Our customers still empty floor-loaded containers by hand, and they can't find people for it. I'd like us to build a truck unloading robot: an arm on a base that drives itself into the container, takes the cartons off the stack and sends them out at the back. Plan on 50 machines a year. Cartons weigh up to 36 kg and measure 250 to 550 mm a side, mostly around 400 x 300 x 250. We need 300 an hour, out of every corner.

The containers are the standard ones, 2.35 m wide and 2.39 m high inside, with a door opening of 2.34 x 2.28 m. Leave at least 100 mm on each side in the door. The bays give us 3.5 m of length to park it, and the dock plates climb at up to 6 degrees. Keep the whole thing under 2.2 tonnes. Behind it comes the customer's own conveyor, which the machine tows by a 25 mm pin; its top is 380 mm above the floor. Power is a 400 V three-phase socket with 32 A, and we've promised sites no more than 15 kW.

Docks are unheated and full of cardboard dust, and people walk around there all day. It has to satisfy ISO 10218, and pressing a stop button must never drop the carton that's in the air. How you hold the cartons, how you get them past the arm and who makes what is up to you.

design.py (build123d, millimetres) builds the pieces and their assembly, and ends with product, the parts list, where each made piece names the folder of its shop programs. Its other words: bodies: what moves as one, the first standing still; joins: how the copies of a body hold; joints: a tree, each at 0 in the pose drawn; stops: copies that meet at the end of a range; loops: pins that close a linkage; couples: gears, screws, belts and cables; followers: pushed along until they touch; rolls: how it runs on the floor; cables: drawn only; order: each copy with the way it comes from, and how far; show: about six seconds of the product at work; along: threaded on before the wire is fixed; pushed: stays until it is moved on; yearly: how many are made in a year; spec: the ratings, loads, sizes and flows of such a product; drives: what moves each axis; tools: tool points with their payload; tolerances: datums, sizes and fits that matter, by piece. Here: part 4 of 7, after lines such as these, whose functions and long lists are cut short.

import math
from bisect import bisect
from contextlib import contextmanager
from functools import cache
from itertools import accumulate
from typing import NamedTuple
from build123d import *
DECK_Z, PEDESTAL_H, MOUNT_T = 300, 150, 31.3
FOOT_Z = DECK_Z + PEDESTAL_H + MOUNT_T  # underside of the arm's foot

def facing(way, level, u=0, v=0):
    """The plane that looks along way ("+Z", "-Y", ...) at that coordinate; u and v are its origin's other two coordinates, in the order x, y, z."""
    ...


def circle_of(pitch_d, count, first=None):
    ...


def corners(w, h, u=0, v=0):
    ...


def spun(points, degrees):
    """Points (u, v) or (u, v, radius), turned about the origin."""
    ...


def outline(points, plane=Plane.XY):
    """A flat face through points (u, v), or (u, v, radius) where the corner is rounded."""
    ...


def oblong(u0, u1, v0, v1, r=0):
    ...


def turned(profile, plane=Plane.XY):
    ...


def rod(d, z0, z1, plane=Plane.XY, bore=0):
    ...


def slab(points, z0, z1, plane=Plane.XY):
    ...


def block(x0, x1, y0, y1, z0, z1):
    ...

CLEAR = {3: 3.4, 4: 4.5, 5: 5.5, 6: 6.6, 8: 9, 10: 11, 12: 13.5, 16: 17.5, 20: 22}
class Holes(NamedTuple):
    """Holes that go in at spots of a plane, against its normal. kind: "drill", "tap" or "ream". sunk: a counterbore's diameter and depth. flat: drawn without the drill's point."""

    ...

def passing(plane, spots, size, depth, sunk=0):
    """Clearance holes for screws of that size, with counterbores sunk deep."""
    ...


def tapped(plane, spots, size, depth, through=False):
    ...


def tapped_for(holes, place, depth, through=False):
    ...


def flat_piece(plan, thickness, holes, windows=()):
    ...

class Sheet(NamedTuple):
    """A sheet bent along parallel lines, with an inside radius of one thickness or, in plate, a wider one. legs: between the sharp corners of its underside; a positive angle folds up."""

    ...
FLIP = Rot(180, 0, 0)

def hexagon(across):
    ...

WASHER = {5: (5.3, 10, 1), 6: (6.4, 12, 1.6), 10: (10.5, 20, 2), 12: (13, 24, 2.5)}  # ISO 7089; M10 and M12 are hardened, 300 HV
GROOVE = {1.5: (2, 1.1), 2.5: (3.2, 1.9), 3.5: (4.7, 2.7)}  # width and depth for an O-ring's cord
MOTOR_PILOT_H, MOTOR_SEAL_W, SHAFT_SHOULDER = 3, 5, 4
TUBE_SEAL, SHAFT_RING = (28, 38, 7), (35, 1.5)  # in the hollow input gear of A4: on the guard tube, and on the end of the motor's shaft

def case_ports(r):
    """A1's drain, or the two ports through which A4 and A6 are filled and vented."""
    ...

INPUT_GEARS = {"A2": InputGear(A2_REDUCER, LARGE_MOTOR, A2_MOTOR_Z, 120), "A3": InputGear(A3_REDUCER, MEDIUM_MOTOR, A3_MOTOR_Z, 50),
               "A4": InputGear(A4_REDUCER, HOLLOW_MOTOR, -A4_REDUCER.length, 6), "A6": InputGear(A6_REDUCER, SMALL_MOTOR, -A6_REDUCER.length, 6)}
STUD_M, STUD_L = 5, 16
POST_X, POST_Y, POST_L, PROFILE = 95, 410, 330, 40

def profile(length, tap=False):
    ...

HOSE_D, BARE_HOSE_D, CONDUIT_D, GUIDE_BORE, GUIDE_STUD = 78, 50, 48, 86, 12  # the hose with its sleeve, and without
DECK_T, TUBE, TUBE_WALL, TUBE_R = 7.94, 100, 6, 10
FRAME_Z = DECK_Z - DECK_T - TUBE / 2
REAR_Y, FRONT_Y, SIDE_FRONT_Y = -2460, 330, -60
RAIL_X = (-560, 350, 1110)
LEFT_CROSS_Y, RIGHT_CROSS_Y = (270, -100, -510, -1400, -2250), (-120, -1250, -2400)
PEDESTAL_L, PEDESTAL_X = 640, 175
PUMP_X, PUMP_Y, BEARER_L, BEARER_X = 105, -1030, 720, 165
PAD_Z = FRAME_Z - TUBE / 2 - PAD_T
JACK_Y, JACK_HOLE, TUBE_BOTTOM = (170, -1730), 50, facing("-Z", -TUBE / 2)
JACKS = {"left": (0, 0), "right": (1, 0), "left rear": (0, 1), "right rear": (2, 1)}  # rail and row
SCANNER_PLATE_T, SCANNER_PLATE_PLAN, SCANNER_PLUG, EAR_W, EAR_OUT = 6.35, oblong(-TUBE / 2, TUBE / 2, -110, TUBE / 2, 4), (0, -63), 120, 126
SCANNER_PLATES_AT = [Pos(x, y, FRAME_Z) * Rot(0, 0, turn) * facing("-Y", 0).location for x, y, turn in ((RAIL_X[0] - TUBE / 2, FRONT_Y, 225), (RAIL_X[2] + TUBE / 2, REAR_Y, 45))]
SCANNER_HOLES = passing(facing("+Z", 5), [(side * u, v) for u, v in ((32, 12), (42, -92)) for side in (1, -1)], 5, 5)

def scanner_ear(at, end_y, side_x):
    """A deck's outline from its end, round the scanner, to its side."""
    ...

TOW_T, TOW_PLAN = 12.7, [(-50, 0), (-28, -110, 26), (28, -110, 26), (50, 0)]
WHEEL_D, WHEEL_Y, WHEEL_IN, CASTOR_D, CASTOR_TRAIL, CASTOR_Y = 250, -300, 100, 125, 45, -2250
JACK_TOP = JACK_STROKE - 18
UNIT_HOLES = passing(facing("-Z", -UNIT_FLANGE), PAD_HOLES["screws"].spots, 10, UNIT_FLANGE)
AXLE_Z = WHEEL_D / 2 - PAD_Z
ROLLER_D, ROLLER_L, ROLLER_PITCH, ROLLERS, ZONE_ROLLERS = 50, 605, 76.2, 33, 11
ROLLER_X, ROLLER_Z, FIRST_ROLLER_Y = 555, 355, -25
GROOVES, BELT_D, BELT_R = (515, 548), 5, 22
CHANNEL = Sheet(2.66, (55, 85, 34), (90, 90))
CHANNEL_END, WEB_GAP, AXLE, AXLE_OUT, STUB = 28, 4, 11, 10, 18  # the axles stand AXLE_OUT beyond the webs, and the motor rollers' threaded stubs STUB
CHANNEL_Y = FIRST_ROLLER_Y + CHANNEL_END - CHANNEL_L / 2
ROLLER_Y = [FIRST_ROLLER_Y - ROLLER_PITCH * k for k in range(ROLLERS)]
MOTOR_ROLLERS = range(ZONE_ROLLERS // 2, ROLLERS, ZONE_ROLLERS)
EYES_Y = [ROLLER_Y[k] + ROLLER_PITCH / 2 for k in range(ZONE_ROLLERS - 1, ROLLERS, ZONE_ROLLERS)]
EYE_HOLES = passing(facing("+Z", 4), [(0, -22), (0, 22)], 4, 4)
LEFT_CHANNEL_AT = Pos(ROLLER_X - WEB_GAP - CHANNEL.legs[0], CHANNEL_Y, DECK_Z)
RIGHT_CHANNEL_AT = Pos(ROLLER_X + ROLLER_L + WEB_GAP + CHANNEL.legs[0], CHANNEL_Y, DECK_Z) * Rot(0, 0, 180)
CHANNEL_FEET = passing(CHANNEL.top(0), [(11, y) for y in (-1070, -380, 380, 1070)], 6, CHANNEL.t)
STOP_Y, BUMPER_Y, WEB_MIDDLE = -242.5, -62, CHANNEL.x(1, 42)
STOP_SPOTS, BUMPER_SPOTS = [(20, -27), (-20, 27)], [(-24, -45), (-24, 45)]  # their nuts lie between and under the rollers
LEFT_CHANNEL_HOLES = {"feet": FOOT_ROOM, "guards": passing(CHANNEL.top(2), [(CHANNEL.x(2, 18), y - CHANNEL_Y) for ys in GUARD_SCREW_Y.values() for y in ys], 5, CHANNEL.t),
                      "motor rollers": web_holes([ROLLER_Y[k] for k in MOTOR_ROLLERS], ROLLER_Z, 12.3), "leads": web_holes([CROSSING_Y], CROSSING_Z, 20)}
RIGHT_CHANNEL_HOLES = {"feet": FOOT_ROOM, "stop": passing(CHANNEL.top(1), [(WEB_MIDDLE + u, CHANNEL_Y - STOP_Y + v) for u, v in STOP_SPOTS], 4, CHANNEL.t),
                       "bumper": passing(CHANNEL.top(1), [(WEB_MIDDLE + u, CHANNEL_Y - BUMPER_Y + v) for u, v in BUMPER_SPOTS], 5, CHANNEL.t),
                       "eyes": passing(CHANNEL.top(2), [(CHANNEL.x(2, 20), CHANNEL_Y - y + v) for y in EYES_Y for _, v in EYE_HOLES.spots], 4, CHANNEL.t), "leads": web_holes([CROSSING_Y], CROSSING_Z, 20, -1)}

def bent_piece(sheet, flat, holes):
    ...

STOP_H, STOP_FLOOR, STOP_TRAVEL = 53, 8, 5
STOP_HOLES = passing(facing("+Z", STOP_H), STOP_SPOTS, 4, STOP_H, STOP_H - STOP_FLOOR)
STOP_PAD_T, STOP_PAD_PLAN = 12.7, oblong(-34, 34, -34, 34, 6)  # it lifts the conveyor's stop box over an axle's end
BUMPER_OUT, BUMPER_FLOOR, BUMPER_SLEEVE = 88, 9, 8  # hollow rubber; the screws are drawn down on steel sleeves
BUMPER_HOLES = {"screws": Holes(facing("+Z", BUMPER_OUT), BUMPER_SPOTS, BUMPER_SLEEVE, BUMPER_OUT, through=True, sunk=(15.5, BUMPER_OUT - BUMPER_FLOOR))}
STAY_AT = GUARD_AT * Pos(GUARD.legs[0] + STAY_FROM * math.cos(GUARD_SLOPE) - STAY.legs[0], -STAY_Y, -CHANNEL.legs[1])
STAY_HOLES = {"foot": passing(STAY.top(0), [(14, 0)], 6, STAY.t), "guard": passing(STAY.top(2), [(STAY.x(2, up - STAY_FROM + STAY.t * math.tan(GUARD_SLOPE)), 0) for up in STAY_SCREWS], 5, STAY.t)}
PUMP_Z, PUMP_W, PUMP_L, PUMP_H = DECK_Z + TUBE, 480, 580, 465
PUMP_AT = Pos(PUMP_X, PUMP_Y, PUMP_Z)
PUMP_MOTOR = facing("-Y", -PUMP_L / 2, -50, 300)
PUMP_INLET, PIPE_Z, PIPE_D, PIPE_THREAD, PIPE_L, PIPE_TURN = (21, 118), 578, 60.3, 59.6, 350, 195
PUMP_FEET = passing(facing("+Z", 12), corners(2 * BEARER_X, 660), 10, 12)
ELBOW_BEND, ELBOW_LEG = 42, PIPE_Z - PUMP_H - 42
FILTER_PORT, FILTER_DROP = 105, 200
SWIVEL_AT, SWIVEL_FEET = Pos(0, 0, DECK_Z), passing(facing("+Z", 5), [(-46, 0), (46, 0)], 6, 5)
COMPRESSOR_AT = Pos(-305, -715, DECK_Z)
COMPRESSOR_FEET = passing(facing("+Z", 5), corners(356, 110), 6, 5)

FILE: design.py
COMPRESSOR_H, COMPRESSOR_FRONT, COMPRESSOR_OUTLET = 690, facing("-Y", -80), (62, 512)
COMPRESSOR_CONTROLS = {"knob": [(136, 596)], "gauge": [(132, 538)], "coupling": [(-10, 494), (26, 503), COMPRESSOR_OUTLET]}


def control_stem():
    """A bulkhead stem with its nut behind the panel"""
    return rod(12, -2, 0).fuse(slab(hexagon(17), -8, -2))


def make_air_compressor():
    """Its front panel is screwed on, under a lid with a grip slot; cooling air leaves by slots in the right side."""
    heads = [turned([(0, 0), (5, 0), (4, 2.5), (0, 3)], facing("-Y", -80, x, z)) for x, z in [*corners(288, 620, 0, 345), (3, 545), (21, 545), (62, 605)]]
    case = slab(oblong(-160, 160, -80, 80, 6), 0, COMPRESSOR_H - 14).fuse(slab(oblong(-163, 163, -83, 83, 8), COMPRESSOR_H - 14, COMPRESSOR_H), slab(oblong(-192, 192, -72, 72, 6), 0, 5), rod(14, 80, 96, facing("-Y", 0, 60, 40)), *heads)
    seam = slab(oblong(-153, 153, 20, 668, 6), -1.5, 0, COMPRESSOR_FRONT).cut(slab(oblong(-151, 151, 22, 666, 4), -2, 1, COMPRESSOR_FRONT))
    slots = [block(157, 161, -50, 50, z, z + 8) for z in range(480, 640, 20)]
    sockets = [COMPRESSOR_FRONT.location * Pos(*spot) * control_stem() for spots in COMPRESSOR_CONTROLS.values() for spot in spots]
    return case.cut(*COMPRESSOR_FEET.solids(), seam, slab(oblong(110, 136, -50, 50, 10), COMPRESSOR_H - 10, COMPRESSOR_H), *slots, *sockets).clean()


def make_compressor_knob():
    return turned([(0, 0), (12, 0), (12, 8), (19, 8), (18, 28, 3), (0, 28)]).fuse(control_stem()).cut(*(rod(6, 8, 28, Plane((x, y, 0))) for x, y in circle_of(40, 10))).clean()


def make_compressor_gauge():
    return turned([(0, 0), (18, 0), (18, 16, 2), (14, 16), (14, 13), (0, 13)]).fuse(control_stem()).clean()


def make_compressor_coupling():
    return turned([(0, 0), (10, 0), (10, 18), (7, 18), (7, 24), (4, 24), (4, 10), (0, 10)]).fuse(control_stem()).clean()


DUMP_VALVE_AT, DUMP_VALVE_FEET = Pos(-205, -1000, DECK_Z), passing(facing("+Z", 5), [(0, -52), (0, 52)], 6, 5)


def make_dump_valve():
    ports = [rod(14, 0, 84, Plane((0, y, 0))) for y in (-22, 22)]
    return slab(oblong(-28, 28, -40, 40, 5), 0, 70).fuse(slab(oblong(-14, 14, -62, 62, 5), 0, 5), rod(26, 0, 62, facing("+X", 0, 0, 30)), *ports).cut(*DUMP_VALVE_FEET.solids()).clean()


# ---------------------------------------------------------------- cabinet
CABINET_X, CABINET_Y, CABINET_H, RETURN = (-560, 350), (-2440, -1840), 1490, 36
CABINET_W, CABINET_D, CABINET_TOP = CABINET_X[1] - CABINET_X[0], CABINET_Y[1] - CABINET_Y[0], DECK_Z + CABINET_H
SHELL = Sheet(2.66, (RETURN, CABINET_D, CABINET_W, CABINET_D, RETURN), (90, 90, 90, 90))
SHELL_AT = Plane((CABINET_X[1] - RETURN, CABINET_Y[0], CABINET_TOP), x_dir=(1, 0, 0), z_dir=(0, 1, 0)).location
VENT_Y, VENT_Z, VENT_CUT, VENT_SPOTS = -2270, (950, 1640), 224, corners(234, 234)  # in the left wall: air goes in below and out above
SMALL_VENT, SMALL_VENT_CUT, SMALL_VENT_SPOTS = (-2240, 1110), 124, corners(140, 160)  # in the right wall
# screwed to the right wall from outside: place, screws, width, height, depth
WALL_UNITS = {"Radio router": ((-2075, 1135), corners(88, 136), 110, 160, 40), "Cabinet temperature sensor": ((-2070, 1470), [(-38, 0), (38, 0)], 96, 40, 30)}
HINGE_SPOT_X, HINGES_Z, HINGE_FOOT = CABINET_X[0] + 30, (560, 1100, 1640), [(-12, -38), (-12, 38)]  # of the door
ENTRY_X, ENTRY_Z, ENTRY_SPOTS = 150, 360, corners(224, 40)
LAMP_HOLE, RIVET_HOLE, RIVET_HEAD = (280, 1725), 7, 1
FRONT_STOP, RADAR_SPOT, RADAR_SPOTS = (-480, 835), (-100, 1745), [(-66, 0), (66, 0)]  # on the front wall
GEAR_SPOTS = [(x, z) for x in (-480, 240) for z in (900, 1680)]
POST_SCREW_Z = (420, 1000, 1700)
POST_AT, BOOM_Z = (CABINET_X[1] - PROFILE / 2 - 6, CABINET_Y[1] + PROFILE / 2), CABINET_TOP - PROFILE / 2
BAND_Z, BAND_H, BAND_T, BAND_SEAM = 1618, 88, 4.76, 8  # it stiffens the wall behind the boom, and ends short of the gusset
BAND_SPOTS, KICK_SPOTS = [(y, BAND_Z) for y in (-2000, -2200, -2400)], [(y, 990) for y in (-1880, -2120, -2360)]


def on_wall(leg, along, z):
    """The flat's point for a height z and a y on the side walls, or an x on the front wall."""
    return SHELL.x(leg, {1: along - CABINET_Y[0], 2: CABINET_X[1] - along, 3: CABINET_Y[1] - along}[leg]), CABINET_TOP - z


def wall_holes(leg, spots, d, middle=(0, 0)):
    return Holes(SHELL.top(leg), [on_wall(leg, middle[0] + u, middle[1] + v) for u, v in spots], d, SHELL.t, through=True)


SHELL_HOLES = {
    "hinges": Holes(SHELL.top(4), [(SHELL.x(4, HINGE_SPOT_X - CABINET_X[0] + u), CABINET_TOP - z - v) for z in HINGES_Z for u, v in HINGE_FOOT], RIVET_HOLE, SHELL.t, through=True),
    "fans": wall_holes(3, [(u, z + v) for z in VENT_Z for u, v in VENT_SPOTS], CLEAR[4], (VENT_Y, 0)),
    "small fan": wall_holes(1, SMALL_VENT_SPOTS, CLEAR[4], SMALL_VENT), **{name: wall_holes(1, spots, CLEAR[4], middle) for name, (middle, spots, *_) in WALL_UNITS.items()},
    "band": wall_holes(1, BAND_SPOTS, CLEAR[5]), "kick panel": wall_holes(1, KICK_SPOTS, CLEAR[5]),
    "gear plate": wall_holes(2, GEAR_SPOTS, CLEAR[6]), "gland frame": wall_holes(2, ENTRY_SPOTS, CLEAR[5], (ENTRY_X, ENTRY_Z)), "lamp leads": wall_holes(2, [LAMP_HOLE], 20),
    "post": wall_holes(2, [(POST_AT[0], z) for z in POST_SCREW_Z], CLEAR[6]), "boom": wall_holes(2, [(x, BOOM_Z) for x in (130, 230)], CLEAR[6]),
    "stop button": wall_holes(2, [(u, -v) for u, v in STOP_SPOTS], CLEAR[4], FRONT_STOP), "radar": wall_holes(2, RADAR_SPOTS, CLEAR[4], RADAR_SPOT), "their leads": wall_holes(2, [FRONT_STOP, RADAR_SPOT], 12),
}


def shell_flat():
    cut_outs = [*((3, VENT_Y, z, VENT_CUT, VENT_CUT) for z in VENT_Z), (1, *SMALL_VENT, SMALL_VENT_CUT, SMALL_VENT_CUT), (2, ENTRY_X, ENTRY_Z, 200, 70)]
    return outline(oblong(0, SHELL.width, 0, CABINET_H)).cut(*(outline([(*p, 6) for p in corners(w, h, *on_wall(leg, along, z))]) for leg, along, z, w, h in cut_outs)).face()


def make_rivet_nut():
    """Swollen to its hole; the collar that folds out behind the sheet isn't drawn."""
    return turned([(2.8, RIVET_HEAD), (5, RIVET_HEAD), (5, 0), (RIVET_HOLE / 2, 0), (RIVET_HOLE / 2, -11.6), (3.1, -12), (2.5, -12), (2.5, -6.5), (2.8, -6.5)])


def make_cabinet_shell():
    return bent_piece(SHELL, shell_flat(), SHELL_HOLES)


CABINET_AT = Pos(sum(CABINET_X) / 2, sum(CABINET_Y) / 2, DECK_Z)
CONTROLLER_AT, CONTROLLER_FEET = Pos(-70, -20, DECK_T), passing(facing("+Z", 5), corners(634, 380), 6, 5)
FLOOR_HOLES = {"deck": passing(facing("+Z", DECK_T), corners(CABINET_W - 260, CABINET_D - 90), 8, DECK_T), "controller": tapped_for(CONTROLLER_FEET, CONTROLLER_AT, DECK_T, True),
               "earth": tapped(facing("+Z", DECK_T), [(395, -10)], 6, DECK_T, True)}
FLOOR_PLAN = [(*p, 4) for p in corners(CABINET_W - 2 * SHELL.t, CABINET_D - 2 * SHELL.t)]


def make_cabinet_floor():
    return flat_piece(FLOOR_PLAN, DECK_T, FLOOR_HOLES)


ROOF_PLAN = [(*p, 2 * SHELL.t) for p in corners(CABINET_W, CABINET_D)]


ANTENNA_SPOT, ANTENNA_SCREWS, ANTENNA_PLUG = (350, 60), [(-30, 0), (30, 0)], 16
ROOF_HOLES = {"screws": passing(facing("+Z", SHELL.t, *ANTENNA_SPOT), ANTENNA_SCREWS, 4, SHELL.t), "plug": Holes(facing("+Z", SHELL.t), [ANTENNA_SPOT], ANTENNA_PLUG + 2, SHELL.t, through=True)}
ANTENNA_TAPS = tapped(facing("-Z", 0), ANTENNA_SCREWS, 4, 10)


def make_cabinet_roof():
    return flat_piece(ROOF_PLAN, SHELL.t, ROOF_HOLES)


def make_roof_antenna():
    return turned([(0, -15), (ANTENNA_PLUG / 2, -15), (ANTENNA_PLUG / 2, 0), (45, 0), (43, 20, 8), (0, 20)]).cut(*ANTENNA_TAPS.solids())


# the rear: a frame welded between the shell's returns, and a door that is hinged on the left and shuts on a rubber seal
OPENING_X, OPENING_Z, INLET_SPOT, INLET_SPOTS = (-492, 298), (440, 1760), (235, 366), corners(76, 76)
FRAME_AT = facing("-Y", CABINET_Y[0] + SHELL.t).location
FRAME_PLAN = oblong(CABINET_X[0] + RETURN, CABINET_X[1] - RETURN, DECK_Z, CABINET_TOP)
FRAME_HOLES = {"inlet": Holes(facing("+Z", SHELL.t), [INLET_SPOT], 56, SHELL.t, through=True), "inlet's screws": passing(facing("+Z", SHELL.t, *INLET_SPOT), INLET_SPOTS, 4, SHELL.t)}


def opening(more=0):
    return oblong(OPENING_X[0] - more, OPENING_X[1] + more, OPENING_Z[0] - more, OPENING_Z[1] + more, 12 + more)


def make_door_frame():
    return flat_piece(FRAME_PLAN, SHELL.t, FRAME_HOLES, [opening()])


DOOR_LEFT, DOOR_OUT, DOOR_LAP, DOOR_SWING = HINGE_SPOT_X + 10, 18, 18, 120
DOOR = Sheet(1.9, (16, OPENING_X[1] + DOOR_LAP - DOOR_LEFT, 16), (90, 90))
DOOR_TOP, DOOR_FACE = OPENING_Z[1] + DOOR_LAP, CABINET_Y[0] - DOOR_OUT
DOOR_AT = Plane((DOOR_LEFT, DOOR_FACE + DOOR.legs[0], DOOR_TOP), x_dir=(0, -1, 0), z_dir=(1, 0, 0)).location
ISOLATOR_SPOT, ISOLATOR_SPOTS, REAR_STOP, RESET, LOCKS = (-360, 1480), corners(48, 48), (150, 1300), (150, 1180), [(OPENING_X[1] - 32, z) for z in (700, 1500)]
HINGE_STRAP, LOCK_SPOTS, LOCK_CUT = [(52, 0), (70, 0)], [(0, -26), (0, 26)], oblong(-32, 28, -14, 14, 3)
SELECTOR, BRAKE_RELEASE, CRADLE, CRADLE_SPOTS, PENDANT_SOCKET, SOCKET_SPOTS = (150, 1060), (150, 920), (-130, 1250), [(-70, 70), (70, 70)], (-130, 780), corners(34, 34)[::2]


def on_door(x, z):
    return DOOR.x(1, x - DOOR_LEFT), DOOR_TOP - z


def door_holes(middles, spots, d):
    return Holes(DOOR.top(1), [on_door(x + u, z + v) for x, z in middles for u, v in spots], d, DOOR.t, through=True)


DOOR_HOLES = {"hinges": door_holes([(HINGE_SPOT_X, z) for z in HINGES_Z], HINGE_STRAP, CLEAR[5]), "locks": door_holes(LOCKS, LOCK_SPOTS, RIVET_HOLE),
              "isolator": door_holes([ISOLATOR_SPOT], ISOLATOR_SPOTS, CLEAR[4]), "buttons": door_holes([REAR_STOP, RESET, SELECTOR, BRAKE_RELEASE], STOP_SPOTS, CLEAR[4]),
              "cradle": door_holes([CRADLE], CRADLE_SPOTS, CLEAR[4]), "socket": door_holes([PENDANT_SOCKET], [(0, 0)], 24), "socket's screws": door_holes([PENDANT_SOCKET], SOCKET_SPOTS, CLEAR[4]),
              "shaft and leads": door_holes([ISOLATOR_SPOT, REAR_STOP, RESET, SELECTOR, BRAKE_RELEASE], [(0, 0)], 12), "earth": door_holes([(-440, 1000)], [(0, 0)], CLEAR[6])}


def door_flat():
    cuts = [outline([(*on_door(x + u, z + v), r) for u, v, r in LOCK_CUT]) for x, z in LOCKS]
    return outline(oblong(0, DOOR.width, 0, OPENING_Z[1] - OPENING_Z[0] + 2 * DOOR_LAP)).cut(*cuts).face()


def make_cabinet_door():
    return bent_piece(DOOR, door_flat(), DOOR_HOLES)


def make_mode_selector():
    lock = rod(30, STOP_H, STOP_H + 8).cut(block(-1.5, 1.5, -6, 6, STOP_H + 2, STOP_H + 8))
    return slab(oblong(-34, 34, -34, 34, 6), 0, STOP_H).cut(*STOP_HOLES.solids()).fuse(lock).clean()


def make_brake_release_unit():
    """A knob chooses the axis, and its brake is open while the shrouded button is held."""
    knob, button = Plane((-42, 0, STOP_H)), Plane((42, 0, STOP_H))
    controls = [rod(28, 0, 6, knob), slab(oblong(-3, 3, -13, 13, 2), 0, 18, knob), rod(30, 0, 12, button, 24), rod(22, 0, 8, button)]
    return slab(oblong(-70, 70, -45, 45, 6), 0, STOP_H).cut(*STOP_HOLES.solids()).fuse(*controls).clean()


PENDANT_W, PENDANT_H, PENDANT_T, CRADLE_WALL, CRADLE_DEPTH, CRADLE_BACK, PENDANT_BOOT = 280, 220, 50, 4, 50, 11, 30
CRADLE_HOLES, PENDANT_SOCKET_HOLES = passing(facing("+Z", CRADLE_BACK), CRADLE_SPOTS, 4, CRADLE_BACK, 5), passing(facing("+Z", 6), SOCKET_SPOTS, 4, 6)
PENDANT_MIDDLE, PENDANT_PLUG = CRADLE_BACK + 0.5 + PENDANT_T / 2, (0, -45, 38)


def make_pendant_cradle():
    """The pendant stands on y = 0; its lead goes in through the slot."""
    w, front = PENDANT_W / 2 + 0.5, CRADLE_BACK + PENDANT_T + 1
    body = slab(oblong(-w - CRADLE_WALL, w + CRADLE_WALL, -CRADLE_WALL, CRADLE_DEPTH, 3), 0, front + CRADLE_WALL).fuse(slab(oblong(-90, 90, 0, 90, 8), 0, CRADLE_BACK))
    return body.cut(block(-w, w, 0, CRADLE_DEPTH, CRADLE_BACK, front), block(-12, 12, -CRADLE_WALL, CRADLE_DEPTH, PENDANT_MIDDLE - 12, front + CRADLE_WALL), *CRADLE_HOLES.solids()).clean()


def make_teach_pendant():
    """Screen and stop button in front, and an enabling switch under each hand."""
    w, front = PENDANT_W / 2, PENDANT_MIDDLE + PENDANT_T / 2
    stop = turned([(0, 0), (11, 0), (11, 10), (16, 12), (16, 20, 3), (0, 22)], Plane((w - 26, PENDANT_H - 28, front)))
    enabling = slab(oblong(-w - 5, w + 5, 90, 160, 4), PENDANT_MIDDLE - 10, PENDANT_MIDDLE + 10)
    body = slab(oblong(-w, w, 0, PENDANT_H, 20), front - PENDANT_T, front).fuse(stop, enabling, rod(16, 0, PENDANT_BOOT, facing("-Y", 0, 0, PENDANT_MIDDLE)))
    return body.cut(slab(oblong(24 - w, w - 56, 60, PENDANT_H - 20, 3), front - 2, front)).clean()


def make_pendant_socket():
    """With the pendant's angled plug on it."""
    _, y, z = PENDANT_PLUG
    return slab(oblong(-23, 23, -23, 23, 4), 0, 6).fuse(rod(22, -14, 0), rod(27, 6, z + 14), rod(22, 0, -y, facing("-Y", 0, 0, z))).cut(*PENDANT_SOCKET_HOLES.solids()).clean()


RADAR_HOLES = passing(facing("+Z", 6), RADAR_SPOTS, 4, 6)


def make_presence_radar():
    """Its face leans 35 degrees toward the deck, which lies toward +y."""
    body = slab([(-35, 0), (35, 0), (35, 20, 3), (-35, 20 + 70 * math.tan(math.radians(35)), 3)], -54, 54, facing("+X", 0))
    return body.fuse(slab(oblong(-76, 76, -14, 14, 5), 0, 6)).cut(*RADAR_HOLES.solids()).clean()


def make_door_seal():
    """A hollow profile that the door squeezes by a tenth; drawn solid and unsqueezed."""
    h = DOOR_OUT - 0.1
    return slab(opening(14), 0, h).cut(slab(opening(2), 0, h))


HINGE_LEAF = 4
HINGE_FOOT_HOLES = passing(facing("-Y", DOOR_OUT), HINGE_FOOT, 5, HINGE_LEAF)
HINGE_STRAP_HOLES = passing(facing("-Y", 0), HINGE_STRAP, 5, HINGE_LEAF)


def make_hinge_post():
    """Its pin stands on the origin; the door's strap meets the post when it is wide open."""
    post = slab([(6, 0), (6, DOOR_OUT), (-8, DOOR_OUT), (-14, 0), *spun([(14, 0)], -DOOR_SWING), (0, 0)], -28, 28).fuse(rod(14, -28, 28), block(-24, 6, DOOR_OUT, DOOR_OUT + HINGE_LEAF, -48, 48))
    rivets = [at * rod(10.4, -HINGE_LEAF, RIVET_HEAD - HINGE_LEAF) for at in HINGE_FOOT_HOLES.places()]
    return post.cut(rod(14.4, -15, 15, bore=6), block(4, 8, -1, HINGE_LEAF + 0.2, -15, 15), *HINGE_FOOT_HOLES.solids(), *rivets).clean()


def make_hinge_strap():
    return rod(14, -14.9, 14.9).fuse(block(0, 80, 0, HINGE_LEAF, -14.9, 14.9)).cut(rod(6.1, -15, 15), *HINGE_STRAP_HOLES.solids()).clean()


LOCK_HOLES = passing(facing("+Z", 4), LOCK_SPOTS, 5, 4)
CAM_Z = -DOOR_OUT - SHELL.t


def make_lock_case():
    rivets = [slab(oblong(u - 6, 38, v - 6, v + 6), 0, RIVET_HEAD) for u, v in LOCK_SPOTS]
    return slab(oblong(-38, 38, -34, 34, 8), 0, 4).fuse(rod(22, CAM_Z + 0.1, 8)).cut(rod(12.1, CAM_Z, 8), *LOCK_HOLES.solids(), *rivets).clean()


def make_lock_cam():
    key = turned([(0, CAM_Z), (6, CAM_Z), (6, 8.1), (9, 8.1), (9, 11), (0, 11)]).fuse(block(-4, 4, -4, 4, 11, 19))
    return key.fuse(slab(oblong(-10, 45, -10, 10, 6), CAM_Z - 4, CAM_Z)).clean()


def make_arm_controller():
    return slab(oblong(-299, 299, -213, 214, 8), 0, 490).fuse(slab(oblong(-330, 330, -205, 205, 8), 0, 5)).cut(*CONTROLLER_FEET._replace(d=8).solids()).clean()


# what the gear plate carries: x, z, width, height, depth
GEAR = {"Main switch unit": (-400, 1500, 130, 220, 140), "Safety controller": (-170, 1540, 240, 130, 120), "Vision computer": (130, 1520, 240, 200, 90),
        "Pump starter": (-400, 1100, 110, 220, 150), "Power supply": (-220, 1100, 130, 200, 130), "Wheel drive amplifier": (-20, 1100, 150, 260, 170), "Roller drive card": (170, 1100, 120, 160, 50), "Earth bar": (240, 1300, 20, 140, 20),
        "Low-voltage contactor unit": (-130, 1345, 90, 80, 70)}
GEAR_PLATE_T = 4.76
SPACER_M = 6  # thread, major diameter
SPACER_L = 30  # length
SPACER_AF = 10  # width across flats
SPACER_DEPTH = 15.0  # thread depth from each end; half of L where it runs right through
GEAR_PLATE_AT = facing("-Y", CABINET_Y[1] - SHELL.t - SPACER_L).location


def gear_ears(name):
    return passing(facing("+Z", 4), [(0, way * (GEAR[name][3] / 2 + 10)) for way in (1, -1)], 4, 4)


GEAR_PLATE_HOLES = {"spacers": passing(facing("+Z", GEAR_PLATE_T), GEAR_SPOTS, 6, GEAR_PLATE_T), **{name: tapped_for(gear_ears(name), Pos(x, z, GEAR_PLATE_T), GEAR_PLATE_T, True) for name, (x, z, *_) in GEAR.items()}}


GEAR_PLATE_PLAN = oblong(-505, 265, 875, 1705, 6)


def make_gear_plate():
    return flat_piece(GEAR_PLATE_PLAN, GEAR_PLATE_T, GEAR_PLATE_HOLES)


def gear_unit(name):
    _, _, w, h, d = GEAR[name]
    return slab(oblong(-w / 2, w / 2, -h / 2, h / 2, 4), 0, d).fuse(slab(oblong(-20, 20, -h / 2 - 20, h / 2 + 20, 4), 0, 4)).cut(*gear_ears(name).solids()).clean()


def make_plate_spacer():
    up = (Align.CENTER, Align.CENTER, Align.MIN)
    with BuildPart() as standoff:
        Cylinder(0.59 * SPACER_AF, SPACER_L, align=up)
        chamfer(standoff.edges().filter_by(GeomType.CIRCLE), 0.08 * SPACER_AF)  # turned ends, which cut the hexagon's corners
        with BuildSketch():
            RegularPolygon(SPACER_AF / 2, 6, major_radius=False, rotation=30)
        extrude(amount=SPACER_L, mode=Mode.INTERSECT)
        with Locations((0, 0, 0), (0, 0, SPACER_L - SPACER_DEPTH)):
            Cylinder(SPACER_M / 2, SPACER_DEPTH, align=up, mode=Mode.SUBTRACT)  # threads, at their major diameter
    return standoff.part


FLANGE_T, VENT_DEPTH = 6, 107
VENT_HOLES = passing(facing("+Z", 25), VENT_SPOTS, 4, 25, 25 - FLANGE_T)


def make_filter_fan():
    grille = slab([(*p, 8) for p in corners(255, 255)], 0, 25).fuse(slab([(*p, 8) for p in corners(VENT_CUT - 2, VENT_CUT - 2)], -40, 0), rod(190, -VENT_DEPTH, -40))
    return grille.cut(*(block(-104, 104, v, v + 10, 10, 26) for v in range(-104, 104, 18)), rod(176, -VENT_DEPTH, 12, bore=70), *VENT_HOLES.solids()).clean()


SMALL_VENT_HOLES = passing(facing("+Z", 20), SMALL_VENT_SPOTS, 4, 20, 20 - FLANGE_T)


def make_small_filter_fan():
    grille = slab([(*p, 10) for p in corners(160, 184)], 0, 20).fuse(slab([(*p, 8) for p in corners(SMALL_VENT_CUT - 2, SMALL_VENT_CUT - 2)], -50, 0))
    return grille.cut(*(block(-60, 60, v, v + 8, 8, 21) for v in range(-80, 80, 17)), rod(108, -50, 10, bore=40), *SMALL_VENT_HOLES.solids()).clean()


def wall_unit_taps(name):
    return tapped(facing("+Z", 0), WALL_UNITS[name][1], 4, 10)


def wall_unit(name):
    *_, w, h, d = WALL_UNITS[name]
    return slab([(*p, 4) for p in corners(w, h)], -d, 0).cut(*wall_unit_taps(name).solids())


ISOLATOR_HOLES = passing(facing("+Z", FLANGE_T), ISOLATOR_SPOTS, 4, FLANGE_T, 2.5)
ISOLATOR_TAPS = tapped(facing("+Z", -DOOR.t), ISOLATOR_SPOTS, 4, 12)


def make_isolator_plate():
    return slab([(*p, 3) for p in corners(64, 64)], 0, FLANGE_T).cut(rod(8.1, 0, FLANGE_T), *ISOLATOR_HOLES.solids())


def make_isolator_body():
    return slab([(*p, 4) for p in corners(58, 58)], -DOOR.t - 50, -DOOR.t).cut(rod(8.1, -10, 0), *ISOLATOR_TAPS.solids())


def make_isolator_knob():
    grip = slab(oblong(-22, 22, -5, 5, 4), FLANGE_T + 3, FLANGE_T + 26).cut(rod(8, -6, 6, facing("+Y", 0, 12, FLANGE_T + 16)))  # the hole takes a padlock
    return rod(38, FLANGE_T + 0.1, FLANGE_T + 5).fuse(rod(8, -8, FLANGE_T + 1), grip).clean()


# what leaves through the gland frame: place in the wall, diameter
ENTRY = [*(((65 + 15 * k, 378), d) for k, d in enumerate((14, 9, 12, 12, 8, 8, 6, 6, 6, 6, 7, 5))), *(((60 + 15 * k, 346), d) for k, d in enumerate((5, 8, 8, 6, 6, 5, 5, 5))), ((190, 346), 30)]
ENTRY_T = 17
ENTRY_HOLES = passing(facing("+Z", ENTRY_T), ENTRY_SPOTS, 5, ENTRY_T, ENTRY_T - FLANGE_T)


def make_cable_gland_frame():
    seats = [rod(d, 0, ENTRY_T, Plane((x - ENTRY_X, ENTRY_Z - z, 0))) for (x, z), d in ENTRY]
    return slab([(*p, 6) for p in corners(244, 90)], 0, ENTRY_T).cut(*seats, *ENTRY_HOLES.solids())


TOOTHED_WASHER = (6.4, 11, 0.7)  # DIN 6798; it cuts through the paint
EARTH_LUG_HOLE = 6.4  # hole in the palm
EARTH_LUG_B = 10  # palm width
EARTH_LUG_T = 1.7  # palm thickness
EARTH_LUG_L = 23  # length overall
EARTH_LUG_TUBE = 5.5  # tube diameter
EARTH_LUG_INNER = 3.8  # tube bore
EARTH_LUG_BARREL = 8  # tube length for the crimp


def make_earth_lug():
    end = EARTH_LUG_L - EARTH_LUG_B / 2
    with BuildPart() as lug:
        with BuildSketch():
            Circle(EARTH_LUG_B / 2)
            with Locations((EARTH_LUG_B / 4, 0)):
                Rectangle(EARTH_LUG_B / 2 + 0.2, EARTH_LUG_B)
            Circle(EARTH_LUG_HOLE / 2, mode=Mode.SUBTRACT)
        extrude(amount=EARTH_LUG_T)
        with BuildSketch(Plane.YZ.offset(EARTH_LUG_B / 2)):  # the flat palm opens into the tube
            with Locations((0, EARTH_LUG_T / 2)):
                RectangleRounded(EARTH_LUG_B, EARTH_LUG_T, 0.2 * EARTH_LUG_T)
        with BuildSketch(Plane.YZ.offset(end - EARTH_LUG_BARREL)):
            with Locations((0, EARTH_LUG_TUBE / 2)):
                RectangleRounded(EARTH_LUG_TUBE, EARTH_LUG_TUBE, EARTH_LUG_TUBE / 2 - 0.02)  # as good as round
        loft()
        with BuildSketch(Plane.YZ.offset(end - EARTH_LUG_BARREL)):
            with Locations((0, EARTH_LUG_TUBE / 2)):
                Circle(EARTH_LUG_TUBE / 2)
        extrude(amount=EARTH_LUG_BARREL)
        with BuildSketch(Plane.YZ.offset(end)):
            with Locations((0, EARTH_LUG_TUBE / 2)):
                Circle(EARTH_LUG_INNER / 2)
        extrude(amount=-EARTH_LUG_BARREL, mode=Mode.SUBTRACT)
        with Locations((end - EARTH_LUG_BARREL + 1.3, 0, EARTH_LUG_TUBE)):
            Cylinder(0.8, EARTH_LUG_TUBE, mode=Mode.SUBTRACT)  # to see that the wire is home
    return lug.part


CLIP_W, CLIP_LINER, CLIP_Y, TRUNK_D = 15, 1.8, -600, 30
CLIPS = {"Trunk": (135, TRUNK_D, 0), "Hose": (55, BARE_HOSE_D, 180)}  # x, diameter, turn


def clip_middle(d):
    return d / 2 + CLIP_LINER + 1


def clip_screw(d):
    return passing(facing("+Z", 2), [(clip_middle(d) + 6, 0)], 6, 2)


def clip_band(d):
    r, along = clip_middle(d), facing("+Y", 0, 0, clip_middle(d))
    return rod(2 * r, -CLIP_W / 2, CLIP_W / 2, along).fuse(block(-3, r + 14, -CLIP_W / 2, CLIP_W / 2, 0, 2)).cut(rod(2 * r - 2, -CLIP_W, CLIP_W, along), *clip_screw(d).solids()).clean()


def clip_liner(d):
    return rod(d + 2 * CLIP_LINER, -CLIP_W / 2, CLIP_W / 2, facing("+Y", 0, 0, clip_middle(d)), d)


INLET_HOLES = passing(facing("+Z", FLANGE_T), INLET_SPOTS, 4, FLANGE_T)


def make_supply_inlet():
    return slab(oblong(-46, 46, -46, 46, 6), 0, FLANGE_T).fuse(rod(72, FLANGE_T, 76, bore=62), rod(50, -30, 0)).cut(*INLET_HOLES.solids()).clean()


KICK_X, KICK_FOOT, KICK_H = 388, 50, 705
KICK = Sheet(SHELL.t, (KICK_FOOT, KICK_H, KICK_X - CABINET_X[1] - SHELL.t, 29), (90, -90, -90))  # its top is screwed through the lip to the cabinet's wall
KICK_AT, KICK_Y = Pos(KICK_X + KICK_FOOT, 0, DECK_Z) * Rot(0, 0, 180), (1735, 2440)
KICK_HOLES = {"feet": passing(KICK.top(0), [(18, y) for y in (1790, 2090, 2320)], 6, KICK.t),
              "top": passing(KICK.top(1), [(KICK.x(1, z - DECK_Z), -y) for y, z in KICK_SPOTS], 5, KICK.t),
              "lip": passing(KICK.top(3), [(KICK.x(3, DECK_Z + KICK_H - z), -y) for y, z in KICK_SPOTS], 5, KICK.t)}
KICK_GRIP = oblong(KICK.x(1, 545), KICK.x(1, 585), 1890, 2010, 12)


def kick_flat():
    return outline(oblong(0, KICK.width, *KICK_Y, 6)).cut(outline(KICK_GRIP)).face()


def make_kick_panel():
    return bent_piece(KICK, kick_flat(), KICK_HOLES)


CORNER_POST_L, BOOM_X, BOOM_L = CABINET_H - PROFILE, 110, 800  # the boom lies on the post
GUSSET, GUSSET_FOOT, GUSSET_SPACER = Sheet(2.66, (PROFILE - 2, 210), (90,)), 1572, CABINET_X[1] - POST_AT[0] - PROFILE / 2
GUSSET_AT = Plane((CABINET_X[1], CABINET_Y[1] - GUSSET.t + GUSSET.legs[0], 0), x_dir=(0, -1, 0), z_dir=(1, 0, 0)).location  # its flange is screwed to the corner post over spacers, and its y points down
GUSSET_HOLES = {"post": passing(GUSSET.top(0), [(GUSSET.legs[0] - GUSSET.t - PROFILE / 2, -z) for z in (1600, 1720)], 6, GUSSET.t), "boom": passing(GUSSET.top(1), [(GUSSET.x(1, x), -BOOM_Z) for x in (45, 150)], 6, GUSSET.t)}
BAND_PLAN = oblong(CABINET_Y[0] + BAND_SEAM, CABINET_Y[1] - GUSSET.t - BAND_SEAM, BAND_Z - BAND_H / 2, BAND_Z + BAND_H / 2, 3)
BAND_HOLES = {"wall": passing(facing("+Z", BAND_T), BAND_SPOTS, 5, BAND_T)}


def gusset_flat():
    under_boom, heel = CABINET_TOP - PROFILE - 4, GUSSET.x(1, 22)
    points = [(0, GUSSET_FOOT, 4), (heel, GUSSET_FOOT, 4), (GUSSET.width, CABINET_TOP - 24, 6), (GUSSET.width, CABINET_TOP, 6), (GUSSET.x(1, 9), CABINET_TOP, 3), (GUSSET.x(1, 9), under_boom, 2), (0, under_boom, 4)]
    return outline([(x, -z, r) for x, z, r in points])


def make_wall_band():
    return flat_piece(BAND_PLAN, BAND_T, BAND_HOLES)


def make_boom_gusset():
    return bent_piece(GUSSET, gusset_flat(), GUSSET_HOLES)


def make_corner_post():
    return profile(CORNER_POST_L)


def make_lamp_boom():
    return profile(BOOM_L)


def lamp_ears(length):
    return passing(facing("+Z", 4), [(way * (length / 2 + 14), 0) for way in (1, -1)], 6, 4)


def bar_lamp(length, depth):
    return slab(oblong(-length / 2, length / 2, -11, 11, 3), 0, depth).fuse(slab(oblong(-length / 2 - 26, length / 2 + 26, -10, 10, 5), 0, 4)).cut(*lamp_ears(length).solids(), Pos(0, 0, depth) * diffuser(length)).clean()


def diffuser(length):
    foot = slab([(-8, -4), (8, -4), (5, 0), (-5, 0)], 4 - length / 2, length / 2 - 4, facing("+X", 0))
    return slab([(-11, 0), (11, 0), (11, 24, 10), (-11, 24, 10)], -length / 2, length / 2, facing("+X", 0)).fuse(foot).clean()


STRIP, BOOM_LAMP = (600, 78), (220, 12)  # length and depth of the housings

# the decks
DECK_FACE, DECK_AT = facing("+Z", DECK_T), Pos(0, 0, DECK_Z - DECK_T)
DECK_SEAM, DECK_LEFT, DECK_RIGHT, DECK_FRONT, DECK_REAR, RIGHT_DECK_FRONT = RAIL_X[1] + 30, RAIL_X[0] - 35, 1230, FRONT_Y - 10, REAR_Y + 10, 15


def deck_taps(holes, place):
    return tapped_for(holes, DECK_AT.inverse() * place, DECK_T, True)


CLIPS_AT = {name: Pos(x, CLIP_Y, DECK_Z) * Rot(0, 0, turn) for name, (x, _, turn) in CLIPS.items()}
DECK_HOLE = (215, -1600)


def jack_holes(*rails):
    return Holes(DECK_FACE, [(RAIL_X[rail], JACK_Y[row]) for rail, row in JACKS.values() if rail in rails], JACK_HOLE + 2, DECK_T, through=True)


LEFT_DECK_HOLES = {"jacks": jack_holes(0, 1), "swivel": deck_taps(SWIVEL_FEET, SWIVEL_AT),
                   "cabinet": deck_taps(FLOOR_HOLES["deck"], CABINET_AT), "compressor": deck_taps(COMPRESSOR_FEET, COMPRESSOR_AT), "dump valve": deck_taps(DUMP_VALVE_FEET, DUMP_VALVE_AT), "cables": Holes(DECK_FACE, [DECK_HOLE], 90, DECK_T, through=True),
                   "earth": tapped(DECK_FACE, [(270, -1700)], 6, DECK_T, True), **{name: deck_taps(clip_screw(d), CLIPS_AT[name]) for name, (_, d, _) in CLIPS.items()}}
RIGHT_DECK_HOLES = {"jacks": jack_holes(2), "left": deck_taps(CHANNEL_FEET, LEFT_CHANNEL_AT), "right": deck_taps(CHANNEL_FEET, RIGHT_CHANNEL_AT), "kick": deck_taps(KICK_HOLES["feet"], KICK_AT), "stay": deck_taps(STAY_HOLES["foot"], STAY_AT)}


JACK_LOBE = [(DECK_SEAM + out, JACK_Y[0] + along, 10) for out, along in ((0, -50), (14, -25), (14, 25), (0, 50))]
LEFT_DECK_PLAN = [(DECK_LEFT, DECK_REAR, 10), (DECK_SEAM, DECK_REAR, 10), *JACK_LOBE, (DECK_SEAM, DECK_FRONT, 10), *scanner_ear(SCANNER_PLATES_AT[0], DECK_FRONT, DECK_LEFT)]


def make_left_deck():
    return flat_piece(LEFT_DECK_PLAN, DECK_T, LEFT_DECK_HOLES)


STOP_FENDER = [(DECK_RIGHT + out, STOP_Y + along, 20) for out, along in ((0, -130), (56, -30), (56, 30), (0, 130))]  # it meets a wall or a door post 15 mm before the stop button does
RIGHT_DECK_PLAN = [(DECK_SEAM + 2, DECK_REAR, 10), *scanner_ear(SCANNER_PLATES_AT[1], DECK_REAR, DECK_RIGHT), *STOP_FENDER, (DECK_RIGHT, RIGHT_DECK_FRONT, 10), (DECK_SEAM + 2, RIGHT_DECK_FRONT, 10)]
RIGHT_DECK_WINDOWS = [oblong(600, 1030, -1170, -200, 40), oblong(600, 1030, -2320, -1330, 40)]


def make_right_deck():
    return flat_piece(RIGHT_DECK_PLAN, DECK_T, RIGHT_DECK_HOLES, RIGHT_DECK_WINDOWS)


# ================================================================ the layout, in the order of assembly
COPIES, SCREWS, JOINS, STEPS = {}, {}, [], [[]]
X, Y, Z = Vector(1, 0, 0), Vector(0, 1, 0), Vector(0, 0, 1)


def lay(piece, body, *places):
    """Sets copies of a piece on a body, and gives their names."""
    known = COPIES.setdefault(piece, [])
    known += [(body, place) for place in places]
    return [f"{piece}-{n + 1}" for n in range(len(known) - len(places), len(known))]


def point(frame, x=0, y=0, z=0):
    return (frame * Pos(x, y, z)).position


def way(frame, v=Z):
    return point(frame, *v) - frame.position


def put(copies, coming=None, travel=0, first=(), out=()):
    """first and out: straight moves from its place, before and after the one along coming."""
    way_in = {"path": [*first, tuple(coming * travel), *out]} if first or out else {"from": tuple(coming), "travel": travel} if coming else {}
    STEPS[-1].append({"put": list(copies), **way_in})
    return copies


@contextmanager
def aside(name, coming, travel, first=()):
    """What is put inside it is built on a bench first, and comes in as one."""
    STEPS.append([])
    yield
    steps = STEPS.pop()
    STEPS[-1].append({"group": name, "steps": steps})
    put(["@" + name], coming, travel, first)


def join(a, others, kind):
    JOINS.extend([a, b, kind] for b in others)


def screw(body, frame, seats, size, length, sideways=0, sunk=0, washers=False, nut=0, out=()):
    """sideways: screws that stand round a link come from so far outside, one by one. nut: the thickness behind which a lock nut sits; the others get thread lock, which also seals their holes,
    or up to M4 a nylon patch, since thread lock would crack the plastics that most of those hold. out: the further way of a screw or nut that is shut in."""
    name, along = f"Screw M{size}x{length}" + ("" if nut else ", thread lock" if size > 4 else ", nylon patch"), way(frame * seats[0])
    SCREWS[name] = size, length
    if washers:
        put(lay(f"Washer M{size}", body, *(frame * at for at in seats)), along, sunk + 10, out=() if nut else out)
    copies = lay(name, body, *(frame * at * Pos(0, 0, WASHER[size][2] if washers else 0) for at in seats))
    if sideways:
        for copy, at in zip(copies, seats):
            outward = way(frame, Vector(at.position.X, at.position.Y).normalized())
            STEPS[-1].append({"put": [copy], "path": [tuple(along * (length + 5)), tuple(outward * sideways)]})
    else:
        put(copies, along, length + sunk + 5, out=() if nut else out)
    if nut:
        put(lay(f"Lock nut M{size}", body, *(frame * at * Pos(0, 0, -nut) * FLIP for at in seats)), -along, length - nut + 35, out=out)


def rivet_nuts(sheet, places, body="base"):
    join(sheet, put(lay("Rivet nut", body, *places), way(places[0]), 20), "crimp")


EARTH_STACK = TOOTHED_WASHER[2] + EARTH_LUG_T


def earth_lug(at, screwed=True, body="base", out=()):
    """Gives the end of its wire."""
    put(lay("Toothed washer", body, at), way(at), 10, out=out)
    put(lay("Earth lug", body, at * Pos(0, 0, TOOTHED_WASHER[2])), way(at), 10, out=out)
    if screwed:
        screw(body, at, [Pos(0, 0, EARTH_STACK)], 6, 10, out=out)
    return body, point(at, EARTH_LUG_L - EARTH_LUG_BARREL, 0, TOOTHED_WASHER[2] + EARTH_LUG_TUBE / 2), -way(at, X)


def lay_motor(name, m, body, rotor_body, at, turn=0):
    front, _, _, rear, _ = m.spans()
    fixed = [c for part in ("housing", "stator", "brake", "resolver") for c in lay(f"{name} {part}", body, at)]
    fixed += lay(f"{name} O-ring", body, at * Pos(0, 0, -GROOVE[m.ring[1]][1] / 2)) + lay(f"{name} shaft seal", body, at * Pos(0, 0, MOTOR_PILOT_H - MOTOR_SEAL_W))
    return fixed + lay(f"{name} bearing", body, at * Pos(0, 0, front[0]), at * Pos(0, 0, rear[0])) + lay(f"{name} rotor", rotor_body, at * Rot(0, 0, turn))

def lay_reducer(axis, r, case_body, carrier_body, at, output=None):
    """The input gears of INPUT_GEARS come with their motors."""
    name = f"{axis} reducer"
    return (lay(f"{name} case", case_body, at) + lay(f"{name} bearing", case_body, *(at * Pos(0, 0, z) for z in r.race[3])) + lay(f"{name} seal", case_body, at) + lay(f"{name} carrier", carrier_body, output or at)
            + (lay(f"{name} input", f"{axis} input", at) if axis not in INPUT_GEARS else []) + (lay(f"{name} O-ring", case_body, at * Pos(0, 0, r.ring_z)) if r.ring else []))


def motor_with_gear(axis, name, body, at, travel):
    gear, rotor = INPUT_GEARS[axis], f"{axis} rotor"
    gear_at = at * Pos(0, 0, -gear.motor_z)
    with aside(f"{axis} motor", -way(at), travel):
        put(lay_motor(name, gear.motor, body, rotor, at))
        parts = lay(f"{axis} reducer input", rotor, gear_at)
        if gear.motor.bore:
            parts += lay(f"{axis} reducer tube seal", rotor, gear_at * Pos(0, 0, gear.top - TUBE_SEAL[2])) + lay(f"{axis} reducer shaft O-ring", rotor, at * Pos(0, 0, gear.motor.shaft_l + GROOVE[SHAFT_RING[1]][1] / 2))
        put(parts, way(at), gear.motor.shaft_l + 10)
        if gear.motor.in_oil:
            screw(rotor, gear_at, gear.hole.seats(), gear.motor.screw, gear.screw_l, sunk=gear.hole.sunk[1])
        else:
            put(lay("Gear set screw, thread lock", rotor, gear_at * gear.hole.places(-1)[0]), way(gear_at, Y), 12)


def grease_plugs(r, body, at):
    for port in case_ports(r):
        put(lay("Grease plug, thread sealant", body, at * port.places(-0.5)[0]), way(at, port.plane.z_dir), 12)


def set_buffer(name, body, at):
    put(lay("Buffer stud, thread lock", body, at * Pos(0, 0, STUD_L / 2)), way(at), STUD_L)
    put(lay(name, body, at), way(at), STUD_L)


def screw_case(axis, stop, body, at, length, through_stop):
    """A reducer's case screws, and the end stop that the longer ones hold."""
    size, stop_at = stop.reducer.case_bolts[2], at * Pos(0, 0, -stop.reducer.nose) * Rot(0, 0, stop.middle)
    screw(body, at, [seat for seat, under in zip(stop.reducer.case_holes.seats(), stop.under) if not under], size, length)
    with aside(f"{axis} stop", way(at), 30):
        put(lay(f"{axis} stop plate", body, stop_at))
        for n in (1, 2):
            set_buffer(f"{axis} stop buffer", body, stop_at * stop.holes[f"buffer {n}"].places()[0])
    screw(body, stop_at, stop.holes["screws"].seats(), size, through_stop, sunk=size)


def slot_nuts(body, seats, thickness, coming, travel):
    """One in the profile's slot under each screw's seat, slid in from the end."""
    for at in seats:
        put(lay("Slot nut", body, at * Pos(0, 0, -thickness - 4)), coming, travel)


# ---------------------------------------------------------------- the welded chassis
ACROSS = Rot(0, 0, 90)
rails = put(lay("Long rail", "base", Pos(RAIL_X[1], (FRONT_Y + REAR_Y) / 2, FRAME_Z)))
left_tubes = put(lay("Left cross tube", "base", *(Pos((RAIL_X[0] + RAIL_X[1]) / 2, y, FRAME_Z) * ACROSS for y in LEFT_CROSS_Y)), Z, 120)
right_tubes = put(lay("Right cross tube", "base", *(Pos((RAIL_X[1] + RAIL_X[2]) / 2, y, FRAME_Z) * ACROSS for y in RIGHT_CROSS_Y)), Z, 120)
rails += put(lay("Long rail", "base", Pos(RAIL_X[0], (FRONT_Y + REAR_Y) / 2, FRAME_Z)), Z, 120)
rails += put(lay("Short rail", "base", Pos(RAIL_X[2], (SIDE_FRONT_Y + REAR_Y) / 2, FRAME_Z)), Z, 120)
join(rails[0], left_tubes + right_tubes, "weld")
join(rails[1], left_tubes, "weld")
join(rails[2], right_tubes, "weld")
DRIVES_AT = [Pos(RAIL_X[0], WHEEL_Y, PAD_Z), Pos(RAIL_X[2], WHEEL_Y, PAD_Z) * Rot(0, 0, 180)]
CASTORS_AT = [Pos(x, CASTOR_Y, PAD_Z) for x in (RAIL_X[0], RAIL_X[2])]
JACKS_AT = [Pos(RAIL_X[rail], JACK_Y[row], PAD_Z) * Rot(0, 0, 180 if rail else 0) for rail, row in JACKS.values()]
for pad, n in zip(put(lay("Running gear pad", "base", *DRIVES_AT, *CASTORS_AT, *JACKS_AT), -Z, 40), (1, 2, 1, 2, 1, 0, 1, 2)):
    join(pad, [rails[n]], "weld")
join(right_tubes[-1], put(lay("Tow lug", "base", *(Pos(x, RIGHT_CROSS_Y[-1] - TUBE / 2, FRAME_Z - TOW_T / 2) for x in (ROLLER_X + ROLLER_L / 2, 500))), -Y, 20), "weld")
join(put(lay("Left deck", "base", DECK_AT), Z, 40)[0], rails[:2] + left_tubes, "weld")
join(put(lay("Right deck", "base", DECK_AT), Z, 40)[0], rails[2:] + right_tubes, "weld")
for deck, at in zip(("Left deck-1", "Right deck-1"), SCANNER_PLATES_AT):
    join(deck, put(lay("Scanner plate", "base", at), way(at), 20), "weld")
MOUNT_AT = Pos(0, 0, FOOT_Z - MOUNT_T)
with aside("pedestal", Z, 40):  # it is welded by itself, and then its face is ground and its holes are drilled
    put(lay("Mounting plate", "base", MOUNT_AT))
    pedestal = put(lay("Pedestal tube", "base", *(Pos(x, 0, DECK_Z + PEDESTAL_H / 2) for x in (-PEDESTAL_X, PEDESTAL_X))), -Z, 40)
    join("Mounting plate-1", pedestal, "weld")
join("Left deck-1", pedestal + put(lay("Pump bearer", "base", *(Pos(PUMP_X + x, PUMP_Y, DECK_Z + TUBE / 2) for x in (-BEARER_X, BEARER_X))), Z, 40), "weld")

SIDES = ("left", "right")
for side, drive, castor in zip(SIDES, DRIVES_AT, CASTORS_AT):
    put(lay("Wheel drive", "base", drive) + lay("Drive wheel", f"{side} wheel", drive * facing("+X", 0, 0, AXLE_Z).location), -Z, 120)
    screw("base", drive, UNIT_HOLES.seats(), 10, 25)
    put(lay("Castor plate", "base", castor) + lay("Castor fork", f"{side} fork", castor) + lay("Castor wheel", f"{side} castor", castor * facing("+X", 0, -CASTOR_TRAIL, CASTOR_D / 2 - PAD_Z).location), -Z, 40)
    screw("base", castor, UNIT_HOLES.seats(), 10, 25)
for name, at in zip(JACKS, JACKS_AT):
    put(lay("Jack case", "base", at) + lay("Jack ram", f"{name} ram", at) + lay("Jack sole", f"{name} ram", at), -Z, JACK_TOP + 15)
    screw("base", at, UNIT_HOLES.seats(), 10, 25)
SCANNERS_AT = [at * Pos(0, 0, SCANNER_PLATE_T) for at in SCANNER_PLATES_AT]
for at in SCANNERS_AT:
    put(lay("Safety scanner", "base", at), way(at), 20)
    screw("base", at, SCANNER_HOLES.seats(), 5, 12)
HANGERS_AT = [Pos((RAIL_X[rail] + RAIL_X[rail + 1]) / 2, y, FRAME_Z - TUBE / 2) * Rot(0, 180, 0) * Pos(-clip_screw(TRUNK_D).spots[0][0], 0)
              for rail, y in (*((0, y) for y in LEFT_CROSS_Y[3:0:-1]), (1, RIGHT_CROSS_Y[1]))]
for at in HANGERS_AT:
    put(lay("Trunk clip", "base", at) + lay("Trunk clip liner", "base", at), -Z, 20)
    screw("base", at, clip_screw(TRUNK_D).seats(), 6, 10)

# ---------------------------------------------------------------- the conveyor
with aside("left channel", Z, 40):
    put(lay("Left channel", "base", LEFT_CHANNEL_AT))
    put(lay("Lead grommet", "base", LEFT_CHANNEL_AT * LEFT_CHANNEL_HOLES["leads"].places()[0]), -X, 15)
screw("base", LEFT_CHANNEL_AT, CHANNEL_FEET.seats(), 6, 12, washers=True)
ROLLERS_AT = [facing("+X", ROLLER_X, y, ROLLER_Z).location * Rot(0, 0, 90) for y in ROLLER_Y]
roller_tubes = []
for k, at in enumerate(ROLLERS_AT):
    kind = "Motor roller" if k in MOTOR_ROLLERS else "Roller"
    roller_tubes.append(put(lay(f"{kind} axle", "base", at) + lay(f"{kind} tube", f"roller {k + 1}", at), X, 30)[1])
put(lay("Lock nut M12", "base", *(LEFT_CHANNEL_AT * at for at in LEFT_CHANNEL_HOLES["motor rollers"].places())), -X, 30)
BELTED = [k for k in range(ROLLERS - 1) if (k + 1) % ZONE_ROLLERS]
round_belts = lay("Round belt", "base", *(ROLLERS_AT[k] * Pos(0, 0, GROOVES[k % 2]) * Rot(0, 0, 90) for k in BELTED))
STEPS[-1].append({"put": round_belts, "in_place": "wound"})  # they are endless, and are stretched over the rollers' ends
WEB_FACE = RIGHT_CHANNEL_AT * CHANNEL.top(1).location
STOP_AT, BUMPER_AT = WEB_FACE * Pos(WEB_MIDDLE, CHANNEL_Y - STOP_Y, STOP_PAD_T), WEB_FACE * Pos(WEB_MIDDLE, CHANNEL_Y - BUMPER_Y)
EYES_AT = [Pos(ROLLER_X + ROLLER_L + WEB_GAP + 20, y, DECK_Z + CHANNEL.legs[1]) for y in EYES_Y]
with aside("right channel", X, 30):
    put(lay("Right channel", "base", RIGHT_CHANNEL_AT))
    put(lay("Lead grommet", "base", RIGHT_CHANNEL_AT * RIGHT_CHANNEL_HOLES["leads"].places()[0]), X, 15)
    for at in EYES_AT:
        put(lay("Photo-eye", "base", at), Z, 20)
        screw("base", at, EYE_HOLES.seats(), 4, 14, nut=EYE_HOLES.depth + CHANNEL.t)
    put(lay("Stop box pad", "base", STOP_AT * Pos(0, 0, -STOP_PAD_T)), X, 70)
    put(lay("Emergency stop box", "base", STOP_AT) + lay("Emergency stop button", "stop button", STOP_AT), X, 70)
    screw("base", STOP_AT, STOP_HOLES.seats(), 4, 30, sunk=STOP_H, nut=STOP_FLOOR + STOP_PAD_T + CHANNEL.t)
    put(lay("Corner bumper", "base", BUMPER_AT), X, 70)
    put(lay("Bumper sleeve", "base", *(BUMPER_AT * at for at in BUMPER_HOLES["screws"].seats())), X, BUMPER_OUT + 10)
    screw("base", BUMPER_AT * Pos(0, 0, 1), BUMPER_HOLES["screws"].seats(), 5, 20, sunk=BUMPER_OUT, nut=BUMPER_FLOOR + 1 + CHANNEL.t)
screw("base", RIGHT_CHANNEL_AT, CHANNEL_FEET.seats(), 6, 12, washers=True)

# ---------------------------------------------------------------- pump, compressor and cabinet
put([c for part in ("stage", "shroud") for c in lay(f"Pump {part}", "base", PUMP_AT)] + lay("Pump motor", "base", PUMP_AT * PUMP_MOTOR.location) + lay("Pump lifting eye", "base", PUMP_AT * Pos(-71, -41, PUMP_H - 2)), Z, 40)
screw("base", PUMP_AT, PUMP_FEET.seats(), 10, 35, nut=PUMP_FEET.depth + TUBE_WALL)
PIPE_ELBOW_AT = PUMP_AT * Pos(*PUMP_INLET, PIPE_Z) * Rot(0, 0, PIPE_TURN)
PIPE_AT = PIPE_ELBOW_AT * facing("+X", ELBOW_BEND + 4).location
FILTER_AT = PIPE_ELBOW_AT * Pos(ELBOW_BEND + 4 + PIPE_L - 20 + FILTER_PORT, 0, 0)
FILTER_CUFF = FILTER_AT * Pos(0, 0, 32 - FILTER_DROP) * FLIP
put(lay("Pipe elbow", "base", PIPE_ELBOW_AT), Z, 40)  # the G2 threads go in with sealant, which also sets the way that the elbow looks
put(lay("Inlet pipe", "base", PIPE_AT), way(PIPE_AT), 40)
put(lay("Inlet filter", "base", FILTER_AT), way(PIPE_AT), 40)
join("Inlet filter-1", put(lay("Filter cuff", "base", FILTER_CUFF), -Z, 50), "clamp")
put(lay("Swivel elbow", "base", SWIVEL_AT) + lay("Swivel spigot", "swivel spigot", SWIVEL_AT), Y, PEDESTAL_L)
screw("base", SWIVEL_AT, SWIVEL_FEET.seats(), 6, 12)
controls = [copy for name, spots in COMPRESSOR_CONTROLS.items() for copy in lay(f"Compressor {name}", "base", *(COMPRESSOR_AT * COMPRESSOR_FRONT.location * Pos(*spot) for spot in spots))]
put(lay("Air compressor", "base", COMPRESSOR_AT) + controls, -X, 40)
screw("base", COMPRESSOR_AT, COMPRESSOR_FEET.seats(), 6, 12)
put(lay("Air dump valve", "base", DUMP_VALVE_AT), Z, 20)
screw("base", DUMP_VALVE_AT, DUMP_VALVE_FEET.seats(), 6, 12)
for name, at in CLIPS_AT.items():
    put(lay(f"{name} clip", "base", at) + lay(f"{name} clip liner", "base", at), Z, 20)
    screw("base", at, clip_screw(CLIPS[name][1]).seats(), 6, 10)
put(lay("Deck grommet", "base", Pos(*DECK_HOLE, DECK_Z)), Z, 20)
DECK_EARTH = earth_lug(DECK_AT * LEFT_DECK_HOLES["earth"].places()[0] * Rot(0, 0, -90))

GEAR_AT = {name: GEAR_PLATE_AT * Pos(x, z, GEAR_PLATE_T) for name, (x, z, *_) in GEAR.items()}
INLET_AT = FRAME_AT * Pos(*INLET_SPOT, SHELL.t)
ISOLATOR_AT, REAR_STOP_AT, RESET_AT, SELECTOR_AT, BRAKE_RELEASE_AT, CRADLE_AT, PENDANT_SOCKET_AT, *LOCKS_AT = (
    facing("-Y", DOOR_FACE, *spot).location for spot in (ISOLATOR_SPOT, REAR_STOP, RESET, SELECTOR, BRAKE_RELEASE, CRADLE, PENDANT_SOCKET, *LOCKS))
FRONT_STOP_AT, RADAR_AT = (facing("+Y", CABINET_Y[1], *spot).location for spot in (FRONT_STOP, RADAR_SPOT))
HINGES_AT = [Pos(HINGE_SPOT_X, DOOR_FACE - HINGE_LEAF, z) for z in HINGES_Z]
FANS_AT = [facing("-X", CABINET_X[0], VENT_Y, z).location for z in VENT_Z]
ANTENNA_AT = CABINET_AT * Pos(*ANTENNA_SPOT, CABINET_H + SHELL.t)
SMALL_FAN_AT = facing("+X", CABINET_X[1], *SMALL_VENT).location
WALL_UNITS_AT = {name: facing("+X", CABINET_X[1] - SHELL.t, *middle).location for name, (middle, *_) in WALL_UNITS.items()}
by_door = lambda x=0, z=0: [(0, 0, z)] * bool(z) + [(x, 0, 0)] * bool(x) + [(0, -CABINET_D - 40, 0)]
